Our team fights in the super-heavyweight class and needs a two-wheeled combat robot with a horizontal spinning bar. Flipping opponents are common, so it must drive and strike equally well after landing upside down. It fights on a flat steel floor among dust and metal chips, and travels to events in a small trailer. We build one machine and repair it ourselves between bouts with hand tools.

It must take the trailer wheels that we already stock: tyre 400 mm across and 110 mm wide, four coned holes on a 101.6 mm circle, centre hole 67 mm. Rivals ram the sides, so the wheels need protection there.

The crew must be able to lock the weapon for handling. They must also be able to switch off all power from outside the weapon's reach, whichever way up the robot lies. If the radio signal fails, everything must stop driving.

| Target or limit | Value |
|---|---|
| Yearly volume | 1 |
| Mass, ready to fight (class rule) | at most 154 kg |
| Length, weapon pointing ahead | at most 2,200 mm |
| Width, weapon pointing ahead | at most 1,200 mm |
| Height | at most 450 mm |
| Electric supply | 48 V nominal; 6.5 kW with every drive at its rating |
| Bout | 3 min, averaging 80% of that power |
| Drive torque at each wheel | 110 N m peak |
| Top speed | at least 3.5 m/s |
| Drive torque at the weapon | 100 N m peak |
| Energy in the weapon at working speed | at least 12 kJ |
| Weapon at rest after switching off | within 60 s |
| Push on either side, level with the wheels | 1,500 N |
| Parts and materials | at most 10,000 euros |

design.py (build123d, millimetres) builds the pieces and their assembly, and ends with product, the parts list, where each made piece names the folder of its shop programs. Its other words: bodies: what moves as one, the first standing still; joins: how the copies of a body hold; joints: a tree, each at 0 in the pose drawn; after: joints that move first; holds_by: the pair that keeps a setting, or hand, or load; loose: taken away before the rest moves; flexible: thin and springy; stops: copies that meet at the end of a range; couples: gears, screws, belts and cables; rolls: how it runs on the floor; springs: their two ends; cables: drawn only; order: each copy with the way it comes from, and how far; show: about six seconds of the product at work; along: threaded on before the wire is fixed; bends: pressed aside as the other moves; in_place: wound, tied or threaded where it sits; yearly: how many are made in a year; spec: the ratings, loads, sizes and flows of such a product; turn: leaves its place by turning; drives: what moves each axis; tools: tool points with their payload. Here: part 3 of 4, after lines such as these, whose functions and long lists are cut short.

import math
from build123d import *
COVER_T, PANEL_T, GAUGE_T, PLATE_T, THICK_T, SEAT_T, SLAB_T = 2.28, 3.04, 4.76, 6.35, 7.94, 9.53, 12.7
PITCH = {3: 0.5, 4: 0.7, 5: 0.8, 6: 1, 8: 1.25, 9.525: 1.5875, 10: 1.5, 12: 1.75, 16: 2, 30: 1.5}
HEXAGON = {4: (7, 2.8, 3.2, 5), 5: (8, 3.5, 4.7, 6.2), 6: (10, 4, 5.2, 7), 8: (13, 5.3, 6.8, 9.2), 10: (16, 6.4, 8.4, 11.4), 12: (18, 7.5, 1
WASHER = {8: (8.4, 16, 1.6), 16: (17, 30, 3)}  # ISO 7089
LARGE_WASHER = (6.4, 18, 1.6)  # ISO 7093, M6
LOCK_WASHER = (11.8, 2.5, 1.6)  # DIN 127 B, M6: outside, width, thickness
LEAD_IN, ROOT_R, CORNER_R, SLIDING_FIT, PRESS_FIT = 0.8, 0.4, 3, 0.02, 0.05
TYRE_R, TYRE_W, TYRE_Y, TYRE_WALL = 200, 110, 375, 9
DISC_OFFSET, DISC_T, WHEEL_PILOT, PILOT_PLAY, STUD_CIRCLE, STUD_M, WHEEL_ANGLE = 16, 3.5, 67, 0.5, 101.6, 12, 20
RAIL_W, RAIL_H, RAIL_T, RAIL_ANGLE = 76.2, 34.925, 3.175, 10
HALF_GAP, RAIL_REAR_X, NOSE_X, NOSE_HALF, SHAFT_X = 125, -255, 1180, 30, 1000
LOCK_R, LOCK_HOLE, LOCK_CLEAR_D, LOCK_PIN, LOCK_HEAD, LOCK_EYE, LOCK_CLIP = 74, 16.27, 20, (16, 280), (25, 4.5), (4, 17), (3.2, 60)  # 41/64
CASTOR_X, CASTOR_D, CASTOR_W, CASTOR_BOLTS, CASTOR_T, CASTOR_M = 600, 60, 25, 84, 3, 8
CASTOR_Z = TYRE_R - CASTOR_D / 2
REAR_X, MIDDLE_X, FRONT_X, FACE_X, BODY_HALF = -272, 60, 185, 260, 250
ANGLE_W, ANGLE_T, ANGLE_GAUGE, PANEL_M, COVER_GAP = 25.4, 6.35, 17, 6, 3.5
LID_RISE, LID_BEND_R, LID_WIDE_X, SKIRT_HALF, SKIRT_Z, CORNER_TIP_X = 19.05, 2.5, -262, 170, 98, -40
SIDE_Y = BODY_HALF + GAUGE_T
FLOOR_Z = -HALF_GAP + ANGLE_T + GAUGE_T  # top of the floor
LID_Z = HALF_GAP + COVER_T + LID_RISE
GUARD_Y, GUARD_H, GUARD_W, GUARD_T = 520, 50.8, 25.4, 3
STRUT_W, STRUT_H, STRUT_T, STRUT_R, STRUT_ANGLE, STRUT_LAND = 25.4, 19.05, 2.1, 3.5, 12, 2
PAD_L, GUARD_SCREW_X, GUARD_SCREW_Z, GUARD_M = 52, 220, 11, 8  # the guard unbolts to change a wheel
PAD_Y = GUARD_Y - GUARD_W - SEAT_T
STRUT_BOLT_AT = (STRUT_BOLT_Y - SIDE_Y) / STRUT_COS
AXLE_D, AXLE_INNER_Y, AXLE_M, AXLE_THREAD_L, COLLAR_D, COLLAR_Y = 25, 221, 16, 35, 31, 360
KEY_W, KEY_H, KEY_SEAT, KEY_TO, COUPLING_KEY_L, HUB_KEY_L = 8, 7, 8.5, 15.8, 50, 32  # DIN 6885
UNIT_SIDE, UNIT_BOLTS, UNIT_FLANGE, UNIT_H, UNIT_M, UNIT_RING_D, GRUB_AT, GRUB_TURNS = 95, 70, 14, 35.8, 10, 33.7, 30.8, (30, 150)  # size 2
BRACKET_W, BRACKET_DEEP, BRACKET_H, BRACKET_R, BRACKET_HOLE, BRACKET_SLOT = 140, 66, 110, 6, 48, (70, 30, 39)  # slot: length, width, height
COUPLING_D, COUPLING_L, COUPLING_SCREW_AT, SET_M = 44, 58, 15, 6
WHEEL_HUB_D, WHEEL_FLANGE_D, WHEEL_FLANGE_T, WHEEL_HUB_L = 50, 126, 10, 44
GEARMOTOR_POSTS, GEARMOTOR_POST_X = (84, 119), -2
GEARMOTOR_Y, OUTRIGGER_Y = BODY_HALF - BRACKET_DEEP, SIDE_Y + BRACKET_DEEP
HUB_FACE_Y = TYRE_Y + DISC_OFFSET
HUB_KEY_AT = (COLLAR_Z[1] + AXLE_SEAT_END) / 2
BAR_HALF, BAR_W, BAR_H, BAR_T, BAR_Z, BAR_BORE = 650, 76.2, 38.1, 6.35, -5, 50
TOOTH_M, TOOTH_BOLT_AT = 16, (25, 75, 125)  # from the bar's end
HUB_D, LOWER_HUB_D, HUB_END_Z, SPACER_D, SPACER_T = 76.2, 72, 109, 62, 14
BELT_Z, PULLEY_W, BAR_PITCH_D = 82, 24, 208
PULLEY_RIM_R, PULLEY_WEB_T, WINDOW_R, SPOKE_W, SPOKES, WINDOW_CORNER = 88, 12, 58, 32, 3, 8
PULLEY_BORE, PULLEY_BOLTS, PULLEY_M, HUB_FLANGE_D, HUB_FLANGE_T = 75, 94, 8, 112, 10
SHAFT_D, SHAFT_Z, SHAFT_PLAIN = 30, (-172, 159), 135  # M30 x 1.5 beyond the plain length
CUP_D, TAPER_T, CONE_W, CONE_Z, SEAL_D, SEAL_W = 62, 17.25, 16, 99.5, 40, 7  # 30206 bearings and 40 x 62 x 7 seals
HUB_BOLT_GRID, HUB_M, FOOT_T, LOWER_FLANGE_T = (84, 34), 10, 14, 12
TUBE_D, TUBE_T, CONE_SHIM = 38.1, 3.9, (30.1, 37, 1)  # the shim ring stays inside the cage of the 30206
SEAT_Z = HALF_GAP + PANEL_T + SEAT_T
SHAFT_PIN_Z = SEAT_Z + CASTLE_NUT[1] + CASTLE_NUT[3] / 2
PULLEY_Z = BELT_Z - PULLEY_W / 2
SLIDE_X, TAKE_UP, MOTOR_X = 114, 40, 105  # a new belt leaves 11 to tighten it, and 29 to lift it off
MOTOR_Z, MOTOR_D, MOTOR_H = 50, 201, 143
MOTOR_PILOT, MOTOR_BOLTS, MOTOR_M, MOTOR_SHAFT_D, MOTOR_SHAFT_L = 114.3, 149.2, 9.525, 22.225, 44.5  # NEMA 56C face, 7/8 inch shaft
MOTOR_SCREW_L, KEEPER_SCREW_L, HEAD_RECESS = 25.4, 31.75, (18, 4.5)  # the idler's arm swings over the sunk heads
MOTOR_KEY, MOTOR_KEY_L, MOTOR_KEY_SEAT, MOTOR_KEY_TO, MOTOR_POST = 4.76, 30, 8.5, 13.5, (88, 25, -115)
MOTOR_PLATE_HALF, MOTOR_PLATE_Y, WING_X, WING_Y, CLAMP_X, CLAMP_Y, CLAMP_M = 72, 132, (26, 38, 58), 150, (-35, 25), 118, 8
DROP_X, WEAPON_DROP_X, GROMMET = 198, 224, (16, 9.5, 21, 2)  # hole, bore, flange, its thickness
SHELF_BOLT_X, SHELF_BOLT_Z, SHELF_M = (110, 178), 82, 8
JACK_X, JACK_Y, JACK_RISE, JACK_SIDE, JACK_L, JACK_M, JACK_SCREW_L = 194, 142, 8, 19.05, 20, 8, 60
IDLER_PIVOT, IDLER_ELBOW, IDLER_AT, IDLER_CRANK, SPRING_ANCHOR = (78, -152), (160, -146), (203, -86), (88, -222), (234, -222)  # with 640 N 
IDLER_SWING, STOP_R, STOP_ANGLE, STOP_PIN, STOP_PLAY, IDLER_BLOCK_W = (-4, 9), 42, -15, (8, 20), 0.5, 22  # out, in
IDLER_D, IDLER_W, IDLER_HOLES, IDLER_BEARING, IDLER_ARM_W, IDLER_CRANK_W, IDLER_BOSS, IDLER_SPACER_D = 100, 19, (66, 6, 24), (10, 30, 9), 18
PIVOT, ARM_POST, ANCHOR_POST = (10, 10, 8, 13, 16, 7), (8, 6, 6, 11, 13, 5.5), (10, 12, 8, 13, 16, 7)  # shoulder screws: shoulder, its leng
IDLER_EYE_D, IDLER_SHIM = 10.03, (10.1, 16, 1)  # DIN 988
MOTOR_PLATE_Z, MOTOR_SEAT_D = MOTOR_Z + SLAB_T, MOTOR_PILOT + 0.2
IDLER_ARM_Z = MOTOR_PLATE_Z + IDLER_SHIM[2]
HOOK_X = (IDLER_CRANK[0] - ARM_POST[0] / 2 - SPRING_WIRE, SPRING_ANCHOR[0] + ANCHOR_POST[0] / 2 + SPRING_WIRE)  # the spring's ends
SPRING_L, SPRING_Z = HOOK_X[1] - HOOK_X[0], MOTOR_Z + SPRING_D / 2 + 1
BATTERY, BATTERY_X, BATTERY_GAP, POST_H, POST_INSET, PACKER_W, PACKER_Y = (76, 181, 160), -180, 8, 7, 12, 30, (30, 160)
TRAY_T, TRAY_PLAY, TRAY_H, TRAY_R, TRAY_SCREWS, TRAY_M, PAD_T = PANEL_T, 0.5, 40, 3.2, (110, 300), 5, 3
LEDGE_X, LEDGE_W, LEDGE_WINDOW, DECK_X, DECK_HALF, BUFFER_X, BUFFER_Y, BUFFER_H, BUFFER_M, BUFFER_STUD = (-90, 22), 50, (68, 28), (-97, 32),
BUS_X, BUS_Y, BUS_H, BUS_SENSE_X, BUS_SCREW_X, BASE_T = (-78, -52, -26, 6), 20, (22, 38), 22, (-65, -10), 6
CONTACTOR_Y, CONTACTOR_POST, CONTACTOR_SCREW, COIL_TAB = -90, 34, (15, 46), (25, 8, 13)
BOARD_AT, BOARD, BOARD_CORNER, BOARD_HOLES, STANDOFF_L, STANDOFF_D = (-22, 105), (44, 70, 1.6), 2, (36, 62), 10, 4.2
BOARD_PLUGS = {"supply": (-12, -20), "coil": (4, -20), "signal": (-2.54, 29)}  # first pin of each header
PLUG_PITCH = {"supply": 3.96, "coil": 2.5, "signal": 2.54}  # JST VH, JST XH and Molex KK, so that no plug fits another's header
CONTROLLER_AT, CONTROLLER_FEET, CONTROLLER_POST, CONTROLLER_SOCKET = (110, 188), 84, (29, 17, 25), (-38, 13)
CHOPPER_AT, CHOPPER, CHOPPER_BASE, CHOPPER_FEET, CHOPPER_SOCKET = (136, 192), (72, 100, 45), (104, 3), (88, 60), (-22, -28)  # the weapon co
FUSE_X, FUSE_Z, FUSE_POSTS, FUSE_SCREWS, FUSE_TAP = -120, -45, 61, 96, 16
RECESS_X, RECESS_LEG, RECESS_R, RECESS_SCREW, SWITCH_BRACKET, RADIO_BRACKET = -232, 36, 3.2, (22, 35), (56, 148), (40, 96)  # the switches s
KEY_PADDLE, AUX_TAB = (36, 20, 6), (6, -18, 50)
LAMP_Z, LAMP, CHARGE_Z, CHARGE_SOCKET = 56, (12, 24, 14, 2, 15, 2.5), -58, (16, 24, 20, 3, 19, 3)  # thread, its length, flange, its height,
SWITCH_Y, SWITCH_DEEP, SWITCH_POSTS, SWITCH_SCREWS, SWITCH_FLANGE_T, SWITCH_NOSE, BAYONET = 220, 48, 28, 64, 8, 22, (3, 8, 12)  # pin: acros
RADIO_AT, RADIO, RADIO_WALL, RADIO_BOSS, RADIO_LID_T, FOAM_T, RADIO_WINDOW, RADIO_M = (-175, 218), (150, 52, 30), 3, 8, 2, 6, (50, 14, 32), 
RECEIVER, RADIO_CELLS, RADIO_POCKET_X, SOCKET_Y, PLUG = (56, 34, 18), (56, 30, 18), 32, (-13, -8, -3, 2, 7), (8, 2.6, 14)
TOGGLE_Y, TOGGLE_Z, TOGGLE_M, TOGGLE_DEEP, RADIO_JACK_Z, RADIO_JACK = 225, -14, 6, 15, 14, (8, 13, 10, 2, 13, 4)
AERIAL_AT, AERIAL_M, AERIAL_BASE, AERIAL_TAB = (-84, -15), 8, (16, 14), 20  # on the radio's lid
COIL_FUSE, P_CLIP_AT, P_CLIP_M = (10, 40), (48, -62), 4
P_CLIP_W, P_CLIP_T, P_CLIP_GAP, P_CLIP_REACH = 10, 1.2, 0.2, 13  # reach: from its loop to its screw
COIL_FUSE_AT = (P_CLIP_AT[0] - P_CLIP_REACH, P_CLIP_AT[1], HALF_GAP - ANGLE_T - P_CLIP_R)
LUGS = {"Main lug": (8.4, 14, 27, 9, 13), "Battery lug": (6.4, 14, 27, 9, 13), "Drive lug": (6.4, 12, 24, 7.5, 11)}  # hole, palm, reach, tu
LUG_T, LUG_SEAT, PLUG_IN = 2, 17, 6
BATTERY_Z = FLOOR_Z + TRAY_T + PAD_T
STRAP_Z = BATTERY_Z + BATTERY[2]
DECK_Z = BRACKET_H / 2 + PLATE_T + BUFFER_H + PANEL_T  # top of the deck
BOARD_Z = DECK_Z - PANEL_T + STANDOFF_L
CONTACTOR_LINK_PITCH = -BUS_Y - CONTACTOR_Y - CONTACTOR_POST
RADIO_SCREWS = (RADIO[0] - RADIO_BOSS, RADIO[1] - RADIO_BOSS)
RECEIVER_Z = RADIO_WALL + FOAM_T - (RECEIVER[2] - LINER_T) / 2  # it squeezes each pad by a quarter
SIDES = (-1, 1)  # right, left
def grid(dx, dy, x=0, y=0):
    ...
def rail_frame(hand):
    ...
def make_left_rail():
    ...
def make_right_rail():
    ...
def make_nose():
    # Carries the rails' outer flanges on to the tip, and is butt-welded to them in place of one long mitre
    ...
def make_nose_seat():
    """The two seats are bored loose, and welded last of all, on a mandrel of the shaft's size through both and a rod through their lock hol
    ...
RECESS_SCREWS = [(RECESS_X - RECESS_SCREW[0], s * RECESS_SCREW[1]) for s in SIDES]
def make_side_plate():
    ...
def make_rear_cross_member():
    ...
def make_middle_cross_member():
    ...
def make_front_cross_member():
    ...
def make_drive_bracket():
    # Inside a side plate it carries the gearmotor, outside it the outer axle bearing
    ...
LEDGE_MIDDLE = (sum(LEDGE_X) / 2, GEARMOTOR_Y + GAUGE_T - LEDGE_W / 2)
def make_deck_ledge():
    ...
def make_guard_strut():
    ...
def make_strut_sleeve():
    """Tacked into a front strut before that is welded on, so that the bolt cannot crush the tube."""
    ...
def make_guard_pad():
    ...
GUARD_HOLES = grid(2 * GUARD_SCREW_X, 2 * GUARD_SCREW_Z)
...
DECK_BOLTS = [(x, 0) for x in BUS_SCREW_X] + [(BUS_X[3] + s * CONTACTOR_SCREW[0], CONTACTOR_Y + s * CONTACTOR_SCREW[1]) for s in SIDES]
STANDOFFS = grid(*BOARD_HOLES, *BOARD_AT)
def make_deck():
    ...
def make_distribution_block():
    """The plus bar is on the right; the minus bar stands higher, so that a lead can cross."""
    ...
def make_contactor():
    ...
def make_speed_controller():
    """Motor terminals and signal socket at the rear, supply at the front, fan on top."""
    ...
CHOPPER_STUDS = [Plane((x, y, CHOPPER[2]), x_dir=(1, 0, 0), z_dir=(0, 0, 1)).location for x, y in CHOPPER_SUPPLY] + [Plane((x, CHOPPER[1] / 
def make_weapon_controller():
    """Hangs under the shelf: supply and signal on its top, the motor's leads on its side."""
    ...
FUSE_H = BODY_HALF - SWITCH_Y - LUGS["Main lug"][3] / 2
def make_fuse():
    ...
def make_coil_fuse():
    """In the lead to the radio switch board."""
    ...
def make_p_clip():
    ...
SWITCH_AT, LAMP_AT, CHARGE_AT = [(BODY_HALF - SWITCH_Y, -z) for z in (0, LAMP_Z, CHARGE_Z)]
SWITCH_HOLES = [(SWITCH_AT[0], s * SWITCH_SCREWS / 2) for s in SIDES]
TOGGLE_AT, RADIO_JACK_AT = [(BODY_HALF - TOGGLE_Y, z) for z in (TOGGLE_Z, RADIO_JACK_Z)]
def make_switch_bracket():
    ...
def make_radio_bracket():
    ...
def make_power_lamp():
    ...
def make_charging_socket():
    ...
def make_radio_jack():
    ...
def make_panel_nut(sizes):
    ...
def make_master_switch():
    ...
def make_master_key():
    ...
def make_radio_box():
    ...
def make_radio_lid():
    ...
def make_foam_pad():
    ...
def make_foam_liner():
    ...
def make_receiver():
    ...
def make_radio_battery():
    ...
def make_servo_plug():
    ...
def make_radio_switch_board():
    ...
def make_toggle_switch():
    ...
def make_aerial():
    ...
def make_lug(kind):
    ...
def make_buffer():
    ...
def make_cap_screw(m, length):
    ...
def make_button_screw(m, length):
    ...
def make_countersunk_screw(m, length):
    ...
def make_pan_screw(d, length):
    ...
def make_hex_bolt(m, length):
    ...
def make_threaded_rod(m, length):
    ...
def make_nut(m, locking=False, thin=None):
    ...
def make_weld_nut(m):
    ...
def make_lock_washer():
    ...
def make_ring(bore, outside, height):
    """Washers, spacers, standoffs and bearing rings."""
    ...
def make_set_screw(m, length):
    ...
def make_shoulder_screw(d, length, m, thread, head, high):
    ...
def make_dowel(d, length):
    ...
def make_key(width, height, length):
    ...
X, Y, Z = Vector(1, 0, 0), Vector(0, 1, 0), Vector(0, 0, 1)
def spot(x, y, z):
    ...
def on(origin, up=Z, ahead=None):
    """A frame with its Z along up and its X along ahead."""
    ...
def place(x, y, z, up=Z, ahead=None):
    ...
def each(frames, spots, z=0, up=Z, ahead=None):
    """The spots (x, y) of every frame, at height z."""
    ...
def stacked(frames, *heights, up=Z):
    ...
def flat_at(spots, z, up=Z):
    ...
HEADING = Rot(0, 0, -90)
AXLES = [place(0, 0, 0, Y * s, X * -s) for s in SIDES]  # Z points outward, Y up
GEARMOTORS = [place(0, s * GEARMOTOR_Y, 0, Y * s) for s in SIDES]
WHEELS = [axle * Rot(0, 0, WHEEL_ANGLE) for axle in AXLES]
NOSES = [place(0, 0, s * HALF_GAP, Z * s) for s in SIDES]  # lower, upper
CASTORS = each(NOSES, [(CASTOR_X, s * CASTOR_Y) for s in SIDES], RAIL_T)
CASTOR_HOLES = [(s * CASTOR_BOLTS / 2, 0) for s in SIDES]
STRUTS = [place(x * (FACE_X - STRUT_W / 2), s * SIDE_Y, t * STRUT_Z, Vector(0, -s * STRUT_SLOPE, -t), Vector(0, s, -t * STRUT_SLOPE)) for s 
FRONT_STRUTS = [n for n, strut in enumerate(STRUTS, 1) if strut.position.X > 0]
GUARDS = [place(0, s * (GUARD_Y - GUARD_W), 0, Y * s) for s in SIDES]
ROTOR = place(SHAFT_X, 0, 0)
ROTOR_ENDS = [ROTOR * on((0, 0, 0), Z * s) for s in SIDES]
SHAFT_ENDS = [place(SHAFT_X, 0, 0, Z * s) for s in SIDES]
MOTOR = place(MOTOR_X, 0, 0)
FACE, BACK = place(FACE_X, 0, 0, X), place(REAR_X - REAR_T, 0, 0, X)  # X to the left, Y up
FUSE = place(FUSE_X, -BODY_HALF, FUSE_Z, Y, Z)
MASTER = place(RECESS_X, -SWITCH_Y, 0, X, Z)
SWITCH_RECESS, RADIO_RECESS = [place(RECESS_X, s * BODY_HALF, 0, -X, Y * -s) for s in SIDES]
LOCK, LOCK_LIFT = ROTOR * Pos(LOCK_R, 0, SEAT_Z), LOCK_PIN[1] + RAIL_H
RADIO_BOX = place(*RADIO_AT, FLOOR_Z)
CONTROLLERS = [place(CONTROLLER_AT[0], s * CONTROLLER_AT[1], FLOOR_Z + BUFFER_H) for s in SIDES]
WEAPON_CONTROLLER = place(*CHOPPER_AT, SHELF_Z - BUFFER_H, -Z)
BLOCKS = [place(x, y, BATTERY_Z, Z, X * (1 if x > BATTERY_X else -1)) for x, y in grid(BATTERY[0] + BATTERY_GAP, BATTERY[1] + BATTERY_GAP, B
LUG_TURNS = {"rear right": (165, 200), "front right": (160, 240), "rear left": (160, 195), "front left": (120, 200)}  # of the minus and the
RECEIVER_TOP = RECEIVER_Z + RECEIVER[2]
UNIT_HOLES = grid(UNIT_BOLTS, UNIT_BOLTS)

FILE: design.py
# Every heavy terminal: its lug, and a frame on its face with X along the lead.
TERMINALS = {
    **{f"{name} {pole}": ("Battery lug", block * Pos(*post, BATTERY[2] + POST_H) * Rot(0, 0, turn))
       for block, (name, turns) in zip(BLOCKS, LUG_TURNS.items()) for pole, post, turn in zip("-+", BATTERY_POSTS, turns)},
    "fuse in": ("Main lug", place(FUSE_X, FUSE_H - BODY_HALF, FUSE_Z + FUSE_POSTS / 2, Y, Z)),
    "fuse out": ("Main lug", place(FUSE_X, FUSE_H - BODY_HALF, FUSE_Z - FUSE_POSTS / 2, Y, -X)),
    "switch in": ("Main lug", place(RECESS_X + SWITCH_DEEP, -SWITCH_Y, -SWITCH_POSTS / 2, X, -Z)),
    "switch out": ("Main lug", place(RECESS_X + SWITCH_DEEP, -SWITCH_Y, SWITCH_POSTS / 2, X, Z)),
    "bus + left": ("Drive lug", place(BUS_X[0], -BUS_Y, DECK_Z + BUS_H[0], Z, -X)),
    "bus + feed": ("Main lug", place(BUS_X[1], -BUS_Y, DECK_Z + BUS_H[0], Z, -Y)),
    "bus + right": ("Drive lug", place(BUS_X[2], -BUS_Y, DECK_Z + BUS_H[0], Z, -Y)),
    "bus - feed": ("Main lug", place(BUS_X[0], BUS_Y, DECK_Z + BUS_H[1], Z, -X)),
    "bus - left": ("Drive lug", place(BUS_X[1], BUS_Y, DECK_Z + BUS_H[1], Z, Y)),
    "bus - right": ("Drive lug", place(BUS_X[2], BUS_Y, DECK_Z + BUS_H[1], Z, -Y)),
    "bus - weapon": ("Main lug", place(BUS_X[3], BUS_Y, DECK_Z + BUS_H[1], Z, Y)),
    "contactor out": ("Main lug", place(BUS_X[3], CONTACTOR_Y - CONTACTOR_POST, DECK_Z + BUS_H[0], Z, -Y)),
    **{f"weapon {pole}": ("Main lug", place(MOTOR_X + MOTOR_POST[0], s * MOTOR_POST[1], MOTOR_Z + MOTOR_POST[2], X, Y) * Rot(0, 0, turn)) for s, pole, turn in zip(SIDES, "+-", (-30, 0))},
    **{f"weapon controller {name}": ("Main lug", WEAPON_CONTROLLER * stud) for name, stud in zip(("in +", "in -", "out +", "out -"), CHOPPER_STUDS)},
    **{f"{side} controller {pole}": ("Drive lug", controller * on((CONTROLLER_POST[0], s * CONTROLLER_POST[1], CONTROLLER_POST[2])))
       for side, controller in zip(("right", "left"), CONTROLLERS) for s, pole in zip(SIDES, "-+")},
    **{f"{side} controller {pole}": ("Drive lug", controller * on((-CONTROLLER_POST[0], s * k * CONTROLLER_POST[1], CONTROLLER_POST[2]), Z, -X))
       for s, side, controller in zip(SIDES, ("right", "left"), CONTROLLERS) for k, pole in zip(SIDES, "ab")},
    **{f"{side} motor {pole}": ("Drive lug", place(GEARMOTOR_POST_X, s * (GEARMOTOR_Y - depth), 0, X, -Z)) for s, side in zip(SIDES, ("right", "left")) for depth, pole in zip(GEARMOTOR_POSTS, "ab")},
}
LUG_AT = {kind: [frame for lug, frame in TERMINALS.values() if lug == kind] for kind in LUGS}
LUG_FASTENER = {"Main lug": "Terminal nut", "Battery lug": "Battery screw", "Drive lug": "Terminal screw"}
LUG_WASHER = {"Battery lug": "Battery washer", "Drive lug": "Terminal washer"}

AT = {
    # frame
    "Side plate": [place(0, y, 0, -Y) for y in (-BODY_HALF, SIDE_Y)],
    "Rear cross member": [place(REAR_X, 0, s * HALF_GAP, Z * -s, Y * s) for s in SIDES],
    "Middle cross member": [place(MIDDLE_X, 0, HALF_GAP, -Z, -Y)],
    "Front cross member": [place(FRONT_X, 0, s * HALF_GAP, Z * -s, Y * -s) for s in SIDES],
    "Drive bracket": stacked(AXLES, GEARMOTOR_Y) + stacked(AXLES, OUTRIGGER_Y, up=-Z),
    "Deck ledge": [place(LEDGE_MIDDLE[0], s * LEDGE_MIDDLE[1], BRACKET_H / 2 + (s < 0) * PLATE_T, Z * s) for s in SIDES],
    "Left rail": [nose * rail_frame(1) for nose in NOSES],
    "Right rail": [nose * rail_frame(-1) for nose in NOSES],
    "Nose": each(NOSES, [(SHAFT_X, 0)]),
    "Nose seat": each(NOSES, [(SHAFT_X, 0)], PANEL_T),
    "Guard strut": STRUTS,
    "Strut sleeve": each([STRUTS[n - 1] for n in FRONT_STRUTS], [(STRUT_BOLT_AT, 0)], up=Y),
    "Guard pad": [place(x * (FACE_X - PAD_L / 2), s * PAD_Y, 0, Y * s, X * x) for s in SIDES for x in SIDES],
    "Guard": GUARDS,
    "Guard screw": each(GUARDS, GUARD_HOLES, GUARD_T),
    "Castor fork": CASTORS,
    "Castor wheel": stacked(CASTORS, CASTOR_Z - HALF_GAP - RAIL_T, up=Y),
    "Castor bolt": each(CASTORS, CASTOR_HOLES, -RAIL_T, -Z),
    "Castor nut": each(CASTORS, CASTOR_HOLES, CASTOR_T),
    # panels
    "Floor": [place(0, 0, FLOOR_Z - GAUGE_T)],
    "Floor screw": flat_at(FLOOR_SCREWS, FLOOR_Z),
    "Front plate": [FACE],
    "Front plate screw": each([FACE], FACE_SCREWS, PANEL_T),
    "Front plate nut": each([FACE], FACE_SCREWS, -GAUGE_T, -Z),
    "Strut screw": each([FACE], STRUT_SCREWS, PANEL_T),
    "Strut nut": each([FACE], STRUT_SCREWS, -STRUT_W, -Z),
    "Rear panel": [BACK],
    "Rear panel washer": each([BACK], CLEAR_OF_SKIRT, 0, -Z),
    "Rear panel screw": each([BACK], CLEAR_OF_SKIRT, -LARGE_WASHER[2], -Z),
    "Front cover": [place(0, 0, HALF_GAP)],
    "Corner cover": [place(0, 0, HALF_GAP + (s < 0) * COVER_T, Z * s) for s in SIDES],
    "Cover screw": flat_at(COVER_SCREWS + [(x, s * y) for s in SIDES for x, y in CORNER_SCREWS], HALF_GAP + COVER_T),
    "Lid spacer": flat_at(LID_SPACERS, HALF_GAP + COVER_T),
    "Lid": [place(0, 0, LID_Z)],
    "Lid bolt": flat_at(LID_SPACERS, LID_Z + COVER_T),
    "Lid screw": flat_at(LID_POSTS, LID_Z + COVER_T) + each([BACK], SKIRT_SCREWS, -COVER_T, -Z),
    # wheel drives
    "Gearmotor": GEARMOTORS,
    "Gearmotor output": stacked(WHEELS, GEARMOTOR_Y),
    "Gearmotor screw": each(AXLES, UNIT_HOLES, GEARMOTOR_Y + GAUGE_T),  # low heads, so that a key fits in front of the bearings' bolts
    "Coupling": stacked(WHEELS, AXLE_INNER_Y - COUPLING_L / 2 - 1),
    "Coupling key": each(WHEELS, [(0, KEY_SEAT)], AXLE_INNER_Y, Y, Z),
    "Coupling set screw": [wheel * on((0, KEY_SEAT + KEY_H + 8, AXLE_INNER_Y - 1 + s * (COUPLING_L / 2 - COUPLING_SCREW_AT)), Y) for wheel in WHEELS for s in SIDES],
    "Bearing housing": stacked(AXLES, SIDE_Y, OUTRIGGER_Y),
    "Bearing inner ring": stacked(WHEELS, SIDE_Y, OUTRIGGER_Y),
    "Grub screw": [ring * grub * Pos(0, 0, (AXLE_D - SLIDING_FIT) / 2 + 5) for ring in stacked(WHEELS, SIDE_Y, OUTRIGGER_Y) for grub in GRUBS],
    "Bearing bolt": each(stacked(AXLES, SIDE_Y, OUTRIGGER_Y), UNIT_HOLES, UNIT_FLANGE),
    "Bearing nut": each(stacked(AXLES, SIDE_Y, OUTRIGGER_Y), UNIT_HOLES, -GAUGE_T, -Z),
    "Axle": stacked(WHEELS, AXLE_INNER_Y),
    "Hub key": each(WHEELS, [(0, KEY_SEAT)], AXLE_INNER_Y + HUB_KEY_AT, Y, Z),
    "Wheel hub": stacked(WHEELS, COLLAR_Y),
    "Wheel stud": each(WHEELS, STUDS, HUB_FACE_Y - WHEEL_FLANGE_T, -Z),
    "Axle washer": stacked(WHEELS, COLLAR_Y + WHEEL_HUB_L),
    "Axle nut": stacked(WHEELS, COLLAR_Y + WHEEL_HUB_L + PLATE_T),
    "Rim": stacked(WHEELS, TYRE_Y),
    "Tyre": stacked(WHEELS, TYRE_Y),
    "Wheel nut": each(WHEELS, STUDS, HUB_FACE_Y + DISC_T),
    # rotor
    "Bar": stacked([ROTOR], BAR_Z),
    "Tooth": [ROTOR * on((s * BAR_HALF, 0, BAR_Z + (t > 0) * BAR_T), Z * t, X * s) for s in SIDES for t in SIDES],
    "Tooth bolt": each([ROTOR], TOOTH_BOLTS, BAR_Z - THICK_T, -Z),
    "Tooth washer": each([ROTOR], TOOTH_BOLTS, BAR_Z + BAR_T + THICK_T),
    "Tooth nut": [frame for k in (0, 1) for frame in each([ROTOR], TOOTH_BOLTS, BAR_Z + BAR_T + THICK_T + WASHER[16][2] + k * HEXAGON[TOOTH_M][2])],
    "Upper hub": [ROTOR],
    "Lower hub": [ROTOR_ENDS[0]],
    "Hub screw": each([ROTOR], HUB_BOLTS, BAR_Z - LOWER_FLANGE_T, -Z),
    "Bar pulley": stacked([ROTOR], PULLEY_Z),
    "Pulley screw": each([ROTOR], PULLEY_SCREWS, PULLEY_Z + PULLEY_WEB_T),
    "Bearing cup": stacked(ROTOR_ENDS, CONE_Z - TAPER_T),
    "Bearing cone": stacked(SHAFT_ENDS, CONE_Z - TAPER_T),
    "Seal": stacked(ROTOR_ENDS, HUB_END_Z, up=-Z),
    "Cone spacer": stacked(SHAFT_ENDS[1:], CONE_W - CONE_Z),
    "Cone shim": stacked(SHAFT_ENDS[1:], CONE_Z - CONE_W - CONE_SHIM[2]),
    "Shaft spacer": stacked(SHAFT_ENDS, HALF_GAP, up=-Z),
    "Weapon shaft": [SHAFT_ENDS[1]],
    "Shaft nut": stacked(SHAFT_ENDS[:1], SEAT_Z),
    "Castle nut": stacked(SHAFT_ENDS[1:], SEAT_Z),
    "Shaft pin": stacked(SHAFT_ENDS[1:], SHAFT_PIN_Z, up=Y),
    "Lock pin": [LOCK],
    "Lock clip": [LOCK * on((0, 0, -LOCK_EYE[1]), Z, -Y)],
    # weapon drive
    "Motor shelf": [place(0, 0, SHELF_Z)],
    "Shelf bolt": [place(x, s * SIDE_Y, SHELF_BOLT_Z, Y * s) for s in SIDES for x in SHELF_BOLT_X],
    "Shelf shim": [place(x, s * SHELF_HALF, SHELF_BOLT_Z, Y * s) for s in SIDES for x in SHELF_BOLT_X],
    "Shelf nut": [place(x, s * (SHELF_HALF - GAUGE_T), SHELF_BOLT_Z, Y * -s) for s in SIDES for x in SHELF_BOLT_X],
    "Grommet": flat_at(CABLE_HOLES, SHELF_Z + GAUGE_T / 2),
    "Jack block": [place(JACK_X + JACK_SIDE / 2, s * JACK_Y, MOTOR_Z) for s in SIDES],
    "Jack screw": [place(MOTOR_X + WING_X[2] + JACK_SCREW_L, s * JACK_Y, MOTOR_Z + JACK_RISE, X) for s in SIDES],
    "Weapon motor": stacked([MOTOR], MOTOR_Z),
    "Weapon motor rotor": stacked([MOTOR], MOTOR_Z),
    "Motor key": each([MOTOR], [(0, MOTOR_KEY_SEAT)], MOTOR_Z + MOTOR_KEY_Z, Y, Z),
    "Motor pulley": stacked([MOTOR], PULLEY_Z),
    "Pulley set screw": each([MOTOR], [(0, MOTOR_KEY_SEAT + MOTOR_KEY + 10)], PULLEY_Z + MOTOR_SET_Z, Y),
    "Motor plate": stacked([MOTOR], MOTOR_Z),
    "Motor screw": each([MOTOR], SUNK_SCREWS, MOTOR_PLATE_Z - HEAD_RECESS[1]),
    "Keeper screw": each([MOTOR], KEEPER_SCREWS, MOTOR_PLATE_Z + PANEL_T),
    "Belt keeper": [MOTOR * Pos(0, 0, MOTOR_PLATE_Z) * Rot(0, 0, s * 135) for s in SIDES],
    "Clamp washer": flat_at(CLAMP_HOLES, MOTOR_PLATE_Z) + flat_at([SPRING_ANCHOR], MOTOR_Z),
    "Clamp screw": flat_at(CLAMP_HOLES, MOTOR_PLATE_Z + WASHER[8][2]),

    "Clamp nut": flat_at([*CLAMP_HOLES, SPRING_ANCHOR], SHELF_Z, -Z),
    "Idler block": [place(*IDLER_PIVOT, MOTOR_Z)],
    "Stop pin": [place(*IDLER_STOP, IDLER_ARM_Z + THICK_T - STOP_PIN[1])],
    "Idler washer": [place(*IDLER_PIVOT, z) for z in (MOTOR_PLATE_Z, IDLER_ARM_Z + THICK_T)],
    "Idler pivot": [place(*IDLER_PIVOT, MOTOR_PLATE_Z)],
    "Idler arm": [place(*IDLER_PIVOT, IDLER_ARM_Z)],
    "Idler spacer": [place(*IDLER_AT, IDLER_ARM_Z + THICK_T)],
    "Idler inner ring": [place(*IDLER_AT, BELT_Z - IDLER_BEARING[2] / 2)],
    "Idler outer ring": [place(*IDLER_AT, BELT_Z - IDLER_BEARING[2] / 2)],
    "Idler roller": [place(*IDLER_AT, BELT_Z)],
    "Circlip": [place(*IDLER_AT, BELT_Z + IDLER_BEARING[2] / 2)],
    "Idler screw": [place(*IDLER_AT, BELT_Z + IDLER_BEARING[2] / 2)],
    "Arm spring post": [place(*IDLER_CRANK, IDLER_ARM_Z, -Z)],
    "Plate spring post": [place(*SPRING_ANCHOR, MOTOR_Z + WASHER[8][2])],
    "Idler spring": [place(HOOK_X[0], SPRING_ANCHOR[1], SPRING_Z, X)],
    "Belt": stacked([MOTOR], BELT_Z),
    # batteries and electrics
    "Battery tray": [place(BATTERY_X, 0, FLOOR_Z)],
    "Tray screw": flat_at(TRAY_HOLES, FLOOR_Z + TRAY_T),
    "Tray nut": flat_at(TRAY_HOLES, FLOOR_Z - GAUGE_T, -Z),
    "Battery pad": [place(BATTERY_X, 0, FLOOR_Z + TRAY_T)],
    "Battery": BLOCKS,
    "Battery packer": [place(BATTERY_X - BATTERY_GAP / 2, s * y, BATTERY_Z + BATTERY[2] / 2, X) for s in SIDES for y in PACKER_Y]
                      + [place(block.position.X, -BATTERY_GAP / 2, BATTERY_Z + BATTERY[2] / 2, Y) for block in BLOCKS[:2]],
    "Terminal boot": LUG_AT["Battery lug"],
    "Battery strap": flat_at(LID_POSTS, STRAP_Z),
    "Tie rod": flat_at(LID_POSTS, FLOOR_Z - GAUGE_T - 9.5, -Z),
    "Tie rod nut": flat_at(LID_POSTS, FLOOR_Z - GAUGE_T, -Z),
    "Lid post": flat_at(LID_POSTS, STRAP_Z + GAUGE_T),
    "Fuse": [FUSE],
    "Fuse screw": each([FUSE], [(s * FUSE_SCREWS / 2, 0) for s in SIDES], -GAUGE_T, -Z),
    "Coil fuse": [place(*COIL_FUSE_AT, Y)],
    "Fuse clip": [place(*COIL_FUSE_AT[:2], HALF_GAP - ANGLE_T, -Z)],
    "Fuse clip screw": [place(*P_CLIP_AT, HALF_GAP - ANGLE_T - 2 * P_CLIP_T - P_CLIP_GAP, -Z)],
    "Master switch": [MASTER],
    "Master key": [MASTER],
    "Switch bracket": [SWITCH_RECESS],
    "Radio bracket": [RADIO_RECESS],
    "Bracket screw": [place(x, s * SIDE_Y, z, Y * s) for s in SIDES for x, z in RECESS_SCREWS],
    "Bracket nut": [place(x, s * (BODY_HALF - PANEL_T), z, Y * -s) for s in SIDES for x, z in RECESS_SCREWS],
    "Switch screw": each([SWITCH_RECESS], SWITCH_HOLES, PANEL_T),
    "Switch nut": each([SWITCH_RECESS], SWITCH_HOLES, -SWITCH_FLANGE_T, -Z),
    "Power lamp": each([SWITCH_RECESS], [LAMP_AT], PANEL_T),
    "Lamp nut": each([SWITCH_RECESS], [LAMP_AT], 0, -Z),
    "Charging socket": each([SWITCH_RECESS], [CHARGE_AT], PANEL_T),
    "Socket nut": each([SWITCH_RECESS], [CHARGE_AT], 0, -Z),
    "Buffer": flat_at(CONTROLLER_BUFFERS, FLOOR_Z) + flat_at(DECK_BUFFERS, BRACKET_H / 2 + PLATE_T) + flat_at(CHOPPER_BUFFERS, SHELF_Z, -Z),
    "Buffer nut": flat_at(CONTROLLER_BUFFERS, FLOOR_Z + BUFFER_H + 3) + flat_at(DECK_BUFFERS, DECK_Z) + flat_at(CHOPPER_BUFFERS, MOTOR_Z) + flat_at(CHOPPER_BUFFERS, SHELF_Z - BUFFER_H - CHOPPER_BASE[1], -Z),
    "Floor nut": flat_at(CONTROLLER_BUFFERS, FLOOR_Z - GAUGE_T, -Z),
    "Speed controller": CONTROLLERS,
    "Weapon controller": [WEAPON_CONTROLLER],
    "Deck": [place(0, 0, DECK_Z - PANEL_T)],
    "Distribution block": [place(0, 0, DECK_Z)],
    "Contactor": [place(BUS_X[3], CONTACTOR_Y, DECK_Z)],
    "Deck bolt": flat_at(DECK_BOLTS, DECK_Z + BASE_T),
    "Deck nut": flat_at(DECK_BOLTS, DECK_Z - PANEL_T, -Z),
    "Contactor link": [place(BUS_X[3], -BUS_Y - CONTACTOR_LINK_PITCH / 2, DECK_Z + BUS_H[0], Z, Y)],
    "Link nut": flat_at([(BUS_X[3], -BUS_Y), (BUS_X[3], CONTACTOR_Y + CONTACTOR_POST)], DECK_Z + BUS_H[0] + PANEL_T),
    "Standoff": flat_at(STANDOFFS, DECK_Z - PANEL_T),
    "Radio switch board": [place(*BOARD_AT, BOARD_Z)],
    "Board screw": flat_at(STANDOFFS, BOARD_Z + BOARD[2]),
    "Radio box": [RADIO_BOX],
    "Radio box screw": flat_at(RADIO_FEET, FLOOR_Z + RADIO_WALL),
    "Foam pad": stacked([RADIO_BOX], RADIO_WALL, RADIO[2] - FOAM_T),
    "Foam liner": stacked([RADIO_BOX], RADIO_WALL + FOAM_T),
    "Receiver": each([RADIO_BOX], [(RADIO_POCKET_X, 0)], RECEIVER_Z),
    "Radio battery": each([RADIO_BOX], [(-RADIO_POCKET_X, 0)], RECEIVER_Z),
    "Radio lid": stacked([RADIO_BOX], RADIO[2]),
    "Radio lid screw": each([RADIO_BOX], grid(*RADIO_SCREWS), RADIO[2] + RADIO_LID_T),
    "Servo plug": each([RADIO_BOX], [(RADIO_WINDOW[0], y) for y in SOCKET_Y], RECEIVER_TOP - PLUG_IN) + each(CONTROLLERS, [(CONTROLLER_SOCKET[0] + PLUG_IN, 0)], CONTROLLER_SOCKET[1], -X)
                  + each([WEAPON_CONTROLLER], [CHOPPER_SOCKET], CHOPPER[2] - PLUG_IN),
    "Radio toggle": each([RADIO_RECESS], [TOGGLE_AT]),
    "Toggle nut": each([RADIO_RECESS], [TOGGLE_AT], PANEL_T),
    "Radio jack": each([RADIO_RECESS], [RADIO_JACK_AT], PANEL_T),
    "Radio jack nut": each([RADIO_RECESS], [RADIO_JACK_AT], 0, -Z),
    "Aerial": each([RADIO_BOX], [AERIAL_AT], RADIO[2] + RADIO_LID_T),
    "Aerial nut": each([RADIO_BOX], [AERIAL_AT], RADIO[2], -Z, Y),
    **LUG_AT,
    **{washer: stacked(LUG_AT[kind], LUG_T) for kind, washer in LUG_WASHER.items()},
    **{LUG_FASTENER[kind]: stacked(frames, LUG_T + (kind in LUG_WASHER) * LOCK_WASHER[2]) for kind, frames in LUG_AT.items()},
}


def at_each(name, piece):
    return [HEADING * frame * piece for frame in AT[name]]


if __name__ == "__main__":
    assembly = Compound(children=[
        *at_each("Side plate", make_side_plate()),  # Side plate
        *at_each("Rear cross member", make_rear_cross_member()),  # Rear cross member
        *at_each("Middle cross member", make_middle_cross_member()),  # Middle cross member
        *at_each("Front cross member", make_front_cross_member()),  # Front cross member
        *at_each("Drive bracket", make_drive_bracket()),  # Drive bracket
        *at_each("Deck ledge", make_deck_ledge()),  # Deck ledge
        *at_each("Left rail", make_left_rail()),  # Left rail
        *at_each("Right rail", make_right_rail()),  # Right rail
        *at_each("Nose", make_nose()),  # Nose
        *at_each("Nose seat", make_nose_seat()),  # Nose seat
        *at_each("Guard strut", make_guard_strut()),  # Guard strut
        *at_each("Strut sleeve", make_strut_sleeve()),  # Strut sleeve
        *at_each("Guard pad", make_guard_pad()),  # Guard pad
        *at_each("Guard", make_guard()),  # Guard
        *at_each("Guard screw", make_button_screw(GUARD_M, 12)),  # Guard screw
        *at_each("Castor fork", make_castor_fork()),  # Castor fork
        *at_each("Castor wheel", make_castor_wheel()),  # Castor wheel
        *at_each("Castor bolt", make_button_screw(CASTOR_M, 20)),  # Castor bolt
        *at_each("Castor nut", make_nut(CASTOR_M, locking=True)),  # Castor nut
        *at_each("Floor", make_floor()),  # Floor
        *at_each("Floor screw", make_countersunk_screw(PANEL_M, 12)),  # Floor screw
        *at_each("Front plate", make_front_plate()),  # Front plate
        *at_each("Front plate screw", make_button_screw(PANEL_M, 16)),  # Front plate screw
        *at_each("Front plate nut", make_weld_nut(PANEL_M)),  # Front plate nut
        *at_each("Strut screw", make_button_screw(PANEL_M, 40)),  # Strut screw
        *at_each("Strut nut", make_nut(PANEL_M, locking=True)),  # Strut nut
        *at_each("Rear panel", make_rear_panel()),  # Rear panel
        *at_each("Rear panel washer", make_ring(*LARGE_WASHER)),  # Rear panel washer
        *at_each("Rear panel screw", make_button_screw(PANEL_M, 20)),  # Rear panel screw
        *at_each("Front cover", make_front_cover()),  # Front cover
        *at_each("Corner cover", make_corner_cover()),  # Corner cover
        *at_each("Cover screw", make_button_screw(PANEL_M, 10)),  # Cover screw
        *at_each("Lid spacer", make_ring(6.4, 12.7, LID_RISE)),  # Lid spacer
        *at_each("Lid", make_lid()),  # Lid
        *at_each("Lid bolt", make_button_screw(PANEL_M, 30)),  # Lid bolt
        *at_each("Lid screw", make_button_screw(PANEL_M, 25)),  # Lid screw
        *at_each("Gearmotor", make_gearmotor()),  # Gearmotor
        *at_each("Gearmotor output", make_gearmotor_output()),  # Gearmotor output
        *at_each("Gearmotor screw", make_button_screw(UNIT_M, 20)),  # Gearmotor screw
        *at_each("Coupling", make_coupling()),  # Coupling
        *at_each("Coupling key", make_key(KEY_W, KEY_H, COUPLING_KEY_L)),  # Coupling key
        *at_each("Coupling set screw", make_set_screw(SET_M, 8)),  # Coupling set screw
        *at_each("Bearing housing", make_bearing_housing()),  # Bearing housing
        *at_each("Bearing inner ring", make_bearing_inner_ring()),  # Bearing inner ring
        *at_each("Grub screw", make_set_screw(SET_M, 5)),  # Grub screw
        *at_each("Bearing bolt", make_hex_bolt(UNIT_M, 35)),  # Bearing bolt
        *at_each("Bearing nut", make_nut(UNIT_M, locking=True)),  # Bearing nut
        *at_each("Axle", make_axle()),  # Axle
        *at_each("Hub key", make_key(KEY_W, KEY_H, HUB_KEY_L)),  # Hub key
        *at_each("Wheel hub", make_wheel_hub()),  # Wheel hub
        *at_each("Wheel stud", make_hex_bolt(STUD_M, 30)),  # Wheel stud
        *at_each("Axle washer", make_axle_washer()),  # Axle washer
        *at_each("Axle nut", make_nut(AXLE_M, locking=True)),  # Axle nut
        *at_each("Rim", make_rim()),  # Rim
        *at_each("Tyre", make_tyre()),  # Tyre
        *at_each("Wheel nut", make_wheel_nut()),  # Wheel nut
        *at_each("Bar", make_bar()),  # Bar
        *at_each("Tooth", make_tooth()),  # Tooth
        *at_each("Tooth bolt", make_hex_bolt(TOOTH_M, 60)),  # Tooth bolt
        *at_each("Tooth washer", make_ring(*WASHER[TOOTH_M])),  # Tooth washer
        *at_each("Tooth nut", make_nut(TOOTH_M)),  # Tooth nut
        *at_each("Upper hub", make_upper_hub()),  # Upper hub
        *at_each("Lower hub", make_lower_hub()),  # Lower hub
        *at_each("Hub screw", make_cap_screw(HUB_M, 30)),  # Hub screw
        *at_each("Bar pulley", make_bar_pulley()),  # Bar pulley
        *at_each("Pulley screw", make_cap_screw(PULLEY_M, 20)),  # Pulley screw
        *at_each("Bearing cup", make_bearing_cup()),  # Bearing cup
        *at_each("Bearing cone", make_bearing_cone()),  # Bearing cone
        *at_each("Seal", make_seal()),  # Seal
        *at_each("Cone spacer", make_cone_spacer()),  # Cone spacer
        *at_each("Cone shim", make_ring(*CONE_SHIM)),  # Cone shim
        *at_each("Shaft spacer", make_shaft_spacer()),  # Shaft spacer
        *at_each("Weapon shaft", make_weapon_shaft()),  # Weapon shaft
        *at_each("Shaft nut", make_nut(SHAFT_D, locking=True)),  # Shaft nut
        *at_each("Castle nut", make_castle_nut()),  # Castle nut
        *at_each("Shaft pin", make_shaft_pin()),  # Shaft pin
        *at_each("Lock pin", make_lock_pin()),  # Lock pin
        *at_each("Lock clip", make_lock_clip()),  # Lock clip
        *at_each("Motor shelf", make_motor_shelf()),  # Motor shelf
        *at_each("Shelf bolt", make_hex_bolt(SHELF_M, 25)),  # Shelf bolt
        *at_each("Shelf shim", make_ring(*WASHER[SHELF_M])),  # Shelf shim
        *at_each("Shelf nut", make_nut(SHELF_M, locking=True)),  # Shelf nut
        *at_each("Grommet", make_grommet()),  # Grommet
        *at_each("Jack block", make_jack_block()),  # Jack block
        *at_each("Jack screw", make_set_screw(JACK_M, JACK_SCREW_L)),  # Jack screw
        *at_each("Weapon motor", make_weapon_motor()),  # Weapon motor
        *at_each("Weapon motor rotor", make_weapon_motor_rotor()),  # Weapon motor rotor
        *at_each("Motor key", make_key(MOTOR_KEY, MOTOR_KEY, MOTOR_KEY_L)),  # Motor key
        *at_each("Motor pulley", make_motor_pulley()),  # Motor pulley
        *at_each("Pulley set screw", make_set_screw(SET_M, 10)),  # Pulley set screw
        *at_each("Motor plate", make_motor_plate()),  # Motor plate
        *at_each("Motor screw", make_button_screw(MOTOR_M, MOTOR_SCREW_L)),  # Motor screw
        *at_each("Keeper screw", make_button_screw(MOTOR_M, KEEPER_SCREW_L)),  # Keeper screw
        *at_each("Belt keeper", make_belt_keeper()),  # Belt keeper
        *at_each("Clamp washer", make_ring(*WASHER[CLAMP_M])),  # Clamp washer
        *at_each("Clamp screw", make_cap_screw(CLAMP_M, 30)),  # Clamp screw
        *at_each("Clamp nut", make_weld_nut(CLAMP_M)),  # Clamp nut
        *at_each("Idler block", make_idler_block()),  # Idler block
        *at_each("Stop pin", make_dowel(*STOP_PIN)),  # Stop pin
        *at_each("Idler washer", make_ring(*IDLER_SHIM)),  # Idler washer
        *at_each("Idler pivot", make_shoulder_screw(*PIVOT)),  # Idler pivot
        *at_each("Idler arm", make_idler_arm()),  # Idler arm
        *at_each("Idler spacer", make_idler_spacer()),  # Idler spacer
        *at_each("Idler inner ring", make_ring(IDLER_BEARING[0], 16.4, IDLER_BEARING[2])),  # Idler inner ring
        *at_each("Idler outer ring", make_ring(16.5, *IDLER_BEARING[1:])),  # Idler outer ring
        *at_each("Idler roller", make_idler_roller()),  # Idler roller
        *at_each("Circlip", make_circlip()),  # Circlip
        *at_each("Idler screw", make_cap_screw(IDLER_BEARING[0], 20)),  # Idler screw
        *at_each("Arm spring post", make_shoulder_screw(*ARM_POST)),  # Arm spring post
        *at_each("Plate spring post", make_shoulder_screw(*ANCHOR_POST)),  # Plate spring post
        *at_each("Idler spring", make_idler_spring()),  # Idler spring
        *at_each("Belt", make_belt()),  # Belt
        *at_each("Battery tray", make_battery_tray()),  # Battery tray
        *at_each("Tray screw", make_button_screw(TRAY_M, 16)),  # Tray screw
        *at_each("Tray nut", make_nut(TRAY_M, locking=True)),  # Tray nut
        *at_each("Battery pad", make_battery_pad()),  # Battery pad
        *at_each("Battery", make_battery()),  # Battery
        *at_each("Battery packer", make_battery_packer()),  # Battery packer
        *at_each("Terminal boot", make_terminal_boot()),  # Terminal boot
        *at_each("Battery strap", make_battery_strap()),  # Battery strap
        *at_each("Tie rod", make_threaded_rod(PANEL_M, 200)),  # Tie rod
        *at_each("Tie rod nut", make_nut(PANEL_M, locking=True)),  # Tie rod nut
        *at_each("Lid post", make_lid_post()),  # Lid post
        *at_each("Fuse", make_fuse()),  # Fuse
        *at_each("Fuse screw", make_button_screw(PANEL_M, 20)),  # Fuse screw
        *at_each("Coil fuse", make_coil_fuse()),  # Coil fuse
        *at_each("Fuse clip", make_p_clip()),  # Fuse clip
        *at_each("Fuse clip screw", make_button_screw(P_CLIP_M, 8)),  # Fuse clip screw
        *at_each("Master switch", make_master_switch()),  # Master switch
        *at_each("Master key", make_master_key()),  # Master key
        *at_each("Switch bracket", make_switch_bracket()),  # Switch bracket
        *at_each("Radio bracket", make_radio_bracket()),  # Radio bracket
        *at_each("Bracket screw", make_button_screw(PANEL_M, 16)),  # Bracket screw
        *at_each("Bracket nut", make_nut(PANEL_M, locking=True)),  # Bracket nut
        *at_each("Switch screw", make_button_screw(PANEL_M, 20)),  # Switch screw
        *at_each("Switch nut", make_nut(PANEL_M, locking=True)),  # Switch nut
        *at_each("Power lamp", make_power_lamp()),  # Power lamp
        *at_each("Lamp nut", make_panel_nut(LAMP)),  # Lamp nut
        *at_each("Charging socket", make_charging_socket()),  # Charging socket
        *at_each("Socket nut", make_panel_nut(CHARGE_SOCKET)),  # Socket nut
        *at_each("Buffer", make_buffer()),  # Buffer
        *at_each("Buffer nut", make_nut(BUFFER_M, locking=True)),  # Buffer nut
        *at_each("Floor nut", make_nut(BUFFER_M, locking=True)),  # Floor nut
        *at_each("Speed controller", make_speed_controller()),  # Speed controller
        *at_each("Weapon controller", make_weapon_controller()),  # Weapon controller
        *at_each("Deck", make_deck()),  # Deck
        *at_each("Distribution block", make_distribution_block()),  # Distribution block
        *at_each("Contactor", make_contactor()),  # Contactor
        *at_each("Deck bolt", make_cap_screw(4, 16)),  # Deck bolt
        *at_each("Deck nut", make_nut(4, locking=True)),  # Deck nut
        *at_each("Contactor link", make_contactor_link()),  # Contactor link
        *at_each("Link nut", make_nut(8, locking=True)),  # Link nut
        *at_each("Standoff", make_ring(3, STANDOFF_D, STANDOFF_L)),  # Standoff
        *at_each("Radio switch board", make_radio_switch_board()),  # Radio switch board
        *at_each("Board screw", make_pan_screw(3, 6)),  # Board screw
        *at_each("Radio box", make_radio_box()),  # Radio box
        *at_each("Radio box screw", make_button_screw(RADIO_M, 8)),  # Radio box screw
        *at_each("Foam pad", make_foam_pad()),  # Foam pad
        *at_each("Foam liner", make_foam_liner()),  # Foam liner
        *at_each("Receiver", make_receiver()),  # Receiver
        *at_each("Radio battery", make_radio_battery()),  # Radio battery
        *at_each("Radio lid", make_radio_lid()),  # Radio lid
        *at_each("Radio lid screw", make_pan_screw(2.9, 9.5)),  # Radio lid screw
        *at_each("Servo plug", make_servo_plug()),  # Servo plug
        *at_each("Radio toggle", make_toggle_switch()),  # Radio toggle
        *at_each("Toggle nut", make_nut(TOGGLE_M, thin=3.2)),  # Toggle nut
        *at_each("Radio jack", make_radio_jack()),  # Radio jack
        *at_each("Radio jack nut", make_panel_nut(RADIO_JACK)),  # Radio jack nut
        *at_each("Aerial", make_aerial()),  # Aerial
        *at_each("Aerial nut", make_nut(AERIAL_M, locking=True)),  # Aerial nut
        *at_each("Main lug", make_lug("Main lug")),  # Main lug
        *at_each("Battery lug", make_lug("Battery lug")),  # Battery lug
        *at_each("Drive lug", make_lug("Drive lug")),  # Drive lug
        *at_each("Terminal nut", make_nut(8, locking=True)),  # Terminal nut
        *at_each("Battery washer", make_lock_washer()),  # Battery washer
        *at_each("Terminal washer", make_lock_washer()),  # Terminal washer
        *at_each("Battery screw", make_cap_screw(6, 12)),  # Battery screw
        *at_each("Terminal screw", make_cap_screw(6, 12)),  # Terminal screw
    ])


# ================================================================ the product
def numbers(vector):
    return [round(v, 3) + 0.0 for v in vector]


def turned(vector):
    """A point or direction of the robot, as it stands."""
    return numbers((HEADING * Pos(vector)).position)


def axis_of(frame, local=Z):
    return (frame * Pos(local)).position - frame.position


def copies(piece, *which):
    """Names of the copies with these numbers, or of all."""
    return [f"{piece}-{k}" for k in which or range(1, len(AT[piece]) + 1)]


def all_of(*pieces):
    return [name for piece in pieces for name in copies(piece)]


def share(piece, k, of=2):
    """Numbers of the copies that belong to the k-th of several like units."""
    count = len(AT[piece]) // of
    return range((k - 1) * count + 1, k * count + 1)


def made(name, material, finish, **more):
    return {name: {"folder": name.lower().replace(" ", "_"), "material": material, "finish": finish, **more}}


def unit(what, material, finish, grams, *threads):
    return {"bought": what, "material": material, "finish": finish, "grams": grams, **({"threads": list(threads)} if threads else {})}


def thread(m, start, way, male=False):
    return {"male": male, "d": m, "pitch": PITCH[m], "from": numbers(start), "to": numbers(Vector(start) + way)}


def put(names, way=None, travel=60):
    """One step of assembly. way: the side that it comes from, or a list of moves from its place outward."""
    names = [names] if isinstance(names, str) else names
    if way is None:
        return {"put": names}
    return {"put": names, "path": [turned(move) for move in way]} if isinstance(way, list) else {"put": names, "from": turned(way.normalized()), "travel": travel}


def fit(piece, *which, travel=60):
    """Steps that bring copies in along their own axes."""
    steps = {}
    for k in which or range(1, len(AT[piece]) + 1):
        steps.setdefault(tuple(numbers(axis_of(AT[piece][k - 1]))), []).append(f"{piece}-{k}")
    return [put(names, Vector(way), travel) for way, names in steps.items()]


def group(name, *steps):
    return {"group": name, "steps": list(steps)}


def connect(*terminals):
    """Steps that put the lugs on their terminals and tighten them."""
    steps = []
    for name in terminals:
        kind = TERMINALS[name][0]
        k = [other for other, (lug, _) in TERMINALS.items() if lug == kind].index(name) + 1
        steps += [step for piece in (kind, LUG_WASHER.get(kind), LUG_FASTENER[kind]) if piece for step in fit(piece, k, travel=18)]
    return steps


def mouth(terminal):
    kind, frame = TERMINALS[terminal]
    return (frame * Pos(LUGS[kind][2], 0, LUGS[kind][3] / 2)).position


def lead(d, colour, *corners):
    """A cable along straight runs, with bends of a little over three diameters. A corner is a terminal's name, a point, or (x, y, z) from the axle line."""
    points = [mouth(c) if isinstance(c, str) else c if isinstance(c, Vector) else spot(*c) for c in corners]
    ways = [(b - a).normalized() for a, b in zip(points, points[1:])]
    through = [(points[0], ways[0])]
    for corner, before, after in zip(points[1:], ways, ways[1:]):
        reach = max(3.3 * d * math.tan(math.radians(before.get_angle(after)) / 2), d)
        through += [(corner - before * reach, before), (corner + after * reach, after)]
    through.append((points[-1], ways[-1]))
    return {"d": d, "finish": f"{colour} plastic", "through": [["frame", turned(p), turned(way)] for p, way in through]}


def over(point, **moved):
    """The corner that lies in line with a point or terminal, with x, y or z changed."""
    p = (mouth(point) if isinstance(point, str) else point) - spot(0, 0, 0)
    return (moved.get("x", p.X), moved.get("y", p.Y), moved.get("z", p.Z))


def board_pin(header, pin=0):
    x, y = BOARD_PLUGS[header]
    return spot(BOARD_AT[0] + x + pin * PLUG_PITCH[header], BOARD_AT[1] + y, BOARD_Z + BOARD[2])


def wheel_drive(k):
    """Assembly of one side's drive, from the gearmotor out to the hub. The bearings' nuts go on last, once the axle is in the coupling; an open spanner holds the bolts."""
    side, out = ("right", "left")[k - 1], Y * SIDES[k - 1]
    inner, outer = share("Bearing housing", k)
    off_axle = lambda piece, n: Z if AT[piece][n - 1].position.Z > TYRE_R else -Z
    bearing = lambda n: copies("Bearing housing", n) + copies("Bearing inner ring", n)
    return [
        group(f"{side} gearmotor", put(copies("Gearmotor", k) + copies("Gearmotor output", k)), *connect(f"{side} motor a", f"{side} motor b")),
        put(f"@{side} gearmotor", [out * -38, X * -450]),
        *[put(f"Gearmotor screw-{n}", [out * 22, off_axle("Gearmotor screw", n) * 40, X * -400]) for n in share("Gearmotor screw", k)],
        put(f"Coupling-{k}", out, 200),
        put(f"Coupling key-{k}", out, 200),
        put(bearing(inner), Z, 110),
        *[put(f"Bearing bolt-{n}", [out * 36, off_axle("Bearing bolt", n) * 150]) for n in share("Bearing bolt", inner, 4)],
        put(bearing(outer), out),
        *fit("Bearing bolt", *share("Bearing bolt", outer, 4)),
        put(f"Axle-{k}", out, 300),
        *[put(f"Bearing nut-{n}", [out * -17, off_axle("Bearing nut", n) * 40, X * -400]) for n in share("Bearing nut", inner, 4)],
        *[put(f"Bearing nut-{n}", [out * -17, off_axle("Bearing nut", n) * 150]) for n in share("Bearing nut", outer, 4)],
        *fit("Coupling set screw", *share("Coupling set screw", k), travel=40),
        *fit("Grub screw", *share("Grub screw", k), travel=40),
        *fit("Hub key", k, travel=30),
        group(f"{side} hub", put(f"Wheel hub-{k}"), *fit("Wheel stud", *share("Wheel stud", k))),
        put(f"@{side} hub", out, 200),
        *fit("Axle washer", k), *fit("Axle nut", k),
    ]


STEEL, STRONG, ALLOY, ARMOUR, ALUMINIUM, SHEET = "mild steel S235", "structural steel S355", "alloy steel 42CrMo4", "wear steel 450 HB", "aluminium 6061-T6", "aluminium 5052-H32"
HARD_ALUMINIUM = "aluminium 7075-T6"
BLACK, RAIL_RED, GOLD = "black paint", "#8c2630 paint", "#c9a75c zinc steel"
GEARMOTOR = "brushed DC gear motor 24 V 1 kW, 18:1, 200 rpm, 45 N m rated, 110 N m peak, keyed 25 mm output"
WEAPON_MOTOR = "brushed permanent-magnet DC pancake motor 48 V 4.5 kW, 2300 rpm, 19 N m rated, 50 N m peak, NEMA 56C face"
FLANGE_UNIT, TAPER_BEARING = "sealed ball bearing in a four-bolt cast flange, bore 25, bolts 70 apart, locked by two grub screws, 14 kN", "taper roller bearing 30206, 30 x 62 x 17.25"
WHEEL, CASTOR = "trailer wheel 4.80/4.00-8, ribbed tyre on a steel rim, four coned holes on 101.6, centre hole 67", "fixed castor, steel wheel 60 x 25, 150 kg"
MASTER_SWITCH = "battery master switch 48 V 250 A with key and auxiliary contact"
WHEEL_PIECES = ("Gearmotor output", "Coupling", "Coupling key", "Coupling set screw", "Bearing inner ring", "Grub screw", "Axle", "Hub key", "Wheel hub", "Wheel stud", "Axle washer", "Axle nut", "Rim", "Tyre", "Wheel nut")
PACKERS = {2: (1, 2, 6), 4: (3, 4), 1: (5,)}  # on which block each packer is glued
CASTOR_JOINTS = ("lower left castor", "lower right castor", "upper right castor", "upper left castor")
PLUG_ENDS = [(frame * Pos(0, 0, PLUG[2])).position for frame in AT["Servo plug"]]

SENSE = [spot(BUS_SENSE_X, s * BUS_Y, DECK_Z + h) for s, h in zip(SIDES, BUS_H)]
COIL = [spot(BUS_X[3] + COIL_TAB[0], CONTACTOR_Y + s * COIL_TAB[1], DECK_Z + COIL_TAB[2]) for s in SIDES]
TOGGLE = [spot(RECESS_X + TOGGLE_DEEP, TOGGLE_Y + s * 4, TOGGLE_Z) for s in SIDES]
AUX = [(MASTER * Pos(s * AUX_TAB[0], *AUX_TAB[1:])).position for s in SIDES]
LAMP_TAGS, CHARGE_TAGS, JACK_TAGS = [[(AT[piece][0] * Pos(s * sizes[0] / 4, 0, -sizes[1])).position for s in SIDES]
                                     for piece, sizes in (("Power lamp", LAMP), ("Charging socket", CHARGE_SOCKET), ("Radio jack", RADIO_JACK))]
BATTERY_SIDE = (TERMINALS["switch in"][1] * Pos(0, 0, 14)).position  # the end of that stud
CHARGE_RETURN = spot((BUS_X[1] + BUS_X[2]) / 2, BUS_Y, DECK_Z + BUS_H[1])
*CELL_LEADS, AERIAL_LEAD = [(RADIO_BOX * Pos(s * RADIO_WINDOW[0], y, RECEIVER_TOP)).position for s, y in ((-1, -2), (-1, 3), (1, 12))]
AERIAL_FOOT = (AT["Aerial"][0] * Pos(AERIAL_BASE[0] / 2, 0, AERIAL_BASE[1] / 2)).position
LANE_Z, WEAPON_LANE_Y, WEAPON_LANE_Z = 80, CONTROLLER_AT[1], 87  # cable runs over the motor shelf


def down_to_controller(terminal):
    return [over(terminal, x=DROP_X, z=LANE_Z), over(terminal, x=DROP_X), terminal]


def down_to_weapon(s, terminal):
    y = s * WEAPON_LANE_Y
    return [(80, y, WEAPON_LANE_Z), (WEAPON_DROP_X, y, WEAPON_LANE_Z), over(terminal, x=WEAPON_DROP_X, y=y)]


def beyond(terminal, reach):
    """The corner that lies so far out of a lug."""
    return mouth(terminal) + axis_of(TERMINALS[terminal][1], X) * reach


product = {
    "name": "Two-wheeled bar spinner combat robot",
    "yearly": 1,
    "pieces": {
        **made("Side plate", STRONG, BLACK),
        **made("Rear cross member", STEEL, BLACK),
        **made("Middle cross member", STEEL, BLACK),
        **made("Front cross member", STEEL, BLACK),
        **made("Drive bracket", STEEL, BLACK),
        **made("Deck ledge", STEEL, BLACK),
        **made("Left rail", STRONG, RAIL_RED, inside=BLACK),
        **made("Right rail", STRONG, RAIL_RED, inside=BLACK),
        **made("Nose", STRONG, RAIL_RED, inside=BLACK),
        **made("Nose seat", STRONG, BLACK),
        **made("Guard strut", STEEL, BLACK),
        **made("Strut sleeve", STEEL, BLACK),
        **made("Guard pad", STEEL, BLACK),
        **made("Guard", STRONG, BLACK),
        **made("Floor", ALUMINIUM, "aluminium"),
        **made("Front plate", ALUMINIUM, "polished aluminium"),
        **made("Rear panel", "PC", "black plastic"),
        **made("Front cover", SHEET, "polished aluminium"),
        **made("Corner cover", SHEET, "polished aluminium"),
        **made("Lid", SHEET, "polished aluminium"),
        **made("Coupling", "steel C45", "blackened steel"),
        **made("Axle", ALLOY, "blackened steel"),
        **made("Wheel hub", HARD_ALUMINIUM, "aluminium"),
        **made("Axle washer", STRONG, "zinc steel"),
        **made("Bar", STRONG, BLACK),
        **made("Tooth", ALLOY, "blackened steel"),
        **made("Upper hub", ALLOY, BLACK),
        **made("Lower hub", ALLOY, BLACK),
        **made("Bar pulley", ALUMINIUM, BLACK),
        **made("Cone spacer", STRONG, "bright steel"),
        **made("Shaft spacer", "steel C45", GOLD),
        **made("Lock pin", "steel C45", "zinc steel"),
        **made("Weapon shaft", ALLOY, "ground steel", threads=[thread(SHAFT_D, Z * z, Z * (s * SHAFT_PLAIN - z), True) for s, z in zip(SIDES, SHAFT_Z)]),
        **made("Motor shelf", STRONG, BLACK),
        **made("Jack block", STEEL, BLACK),
        **made("Motor pulley", HARD_ALUMINIUM, "aluminium"),
        **made("Motor plate", ALUMINIUM, "aluminium"),
        **made("Belt keeper", STEEL, "zinc steel"),
        **made("Idler block", STEEL, BLACK),
        **made("Idler arm", STEEL, "zinc steel"),
        **made("Idler spacer", STEEL, "zinc steel"),
        **made("Idler roller", ALUMINIUM, "aluminium"),
        **made("Idler spring", "spring steel", "blackened steel"),
        **made("Battery tray", SHEET, "aluminium"),
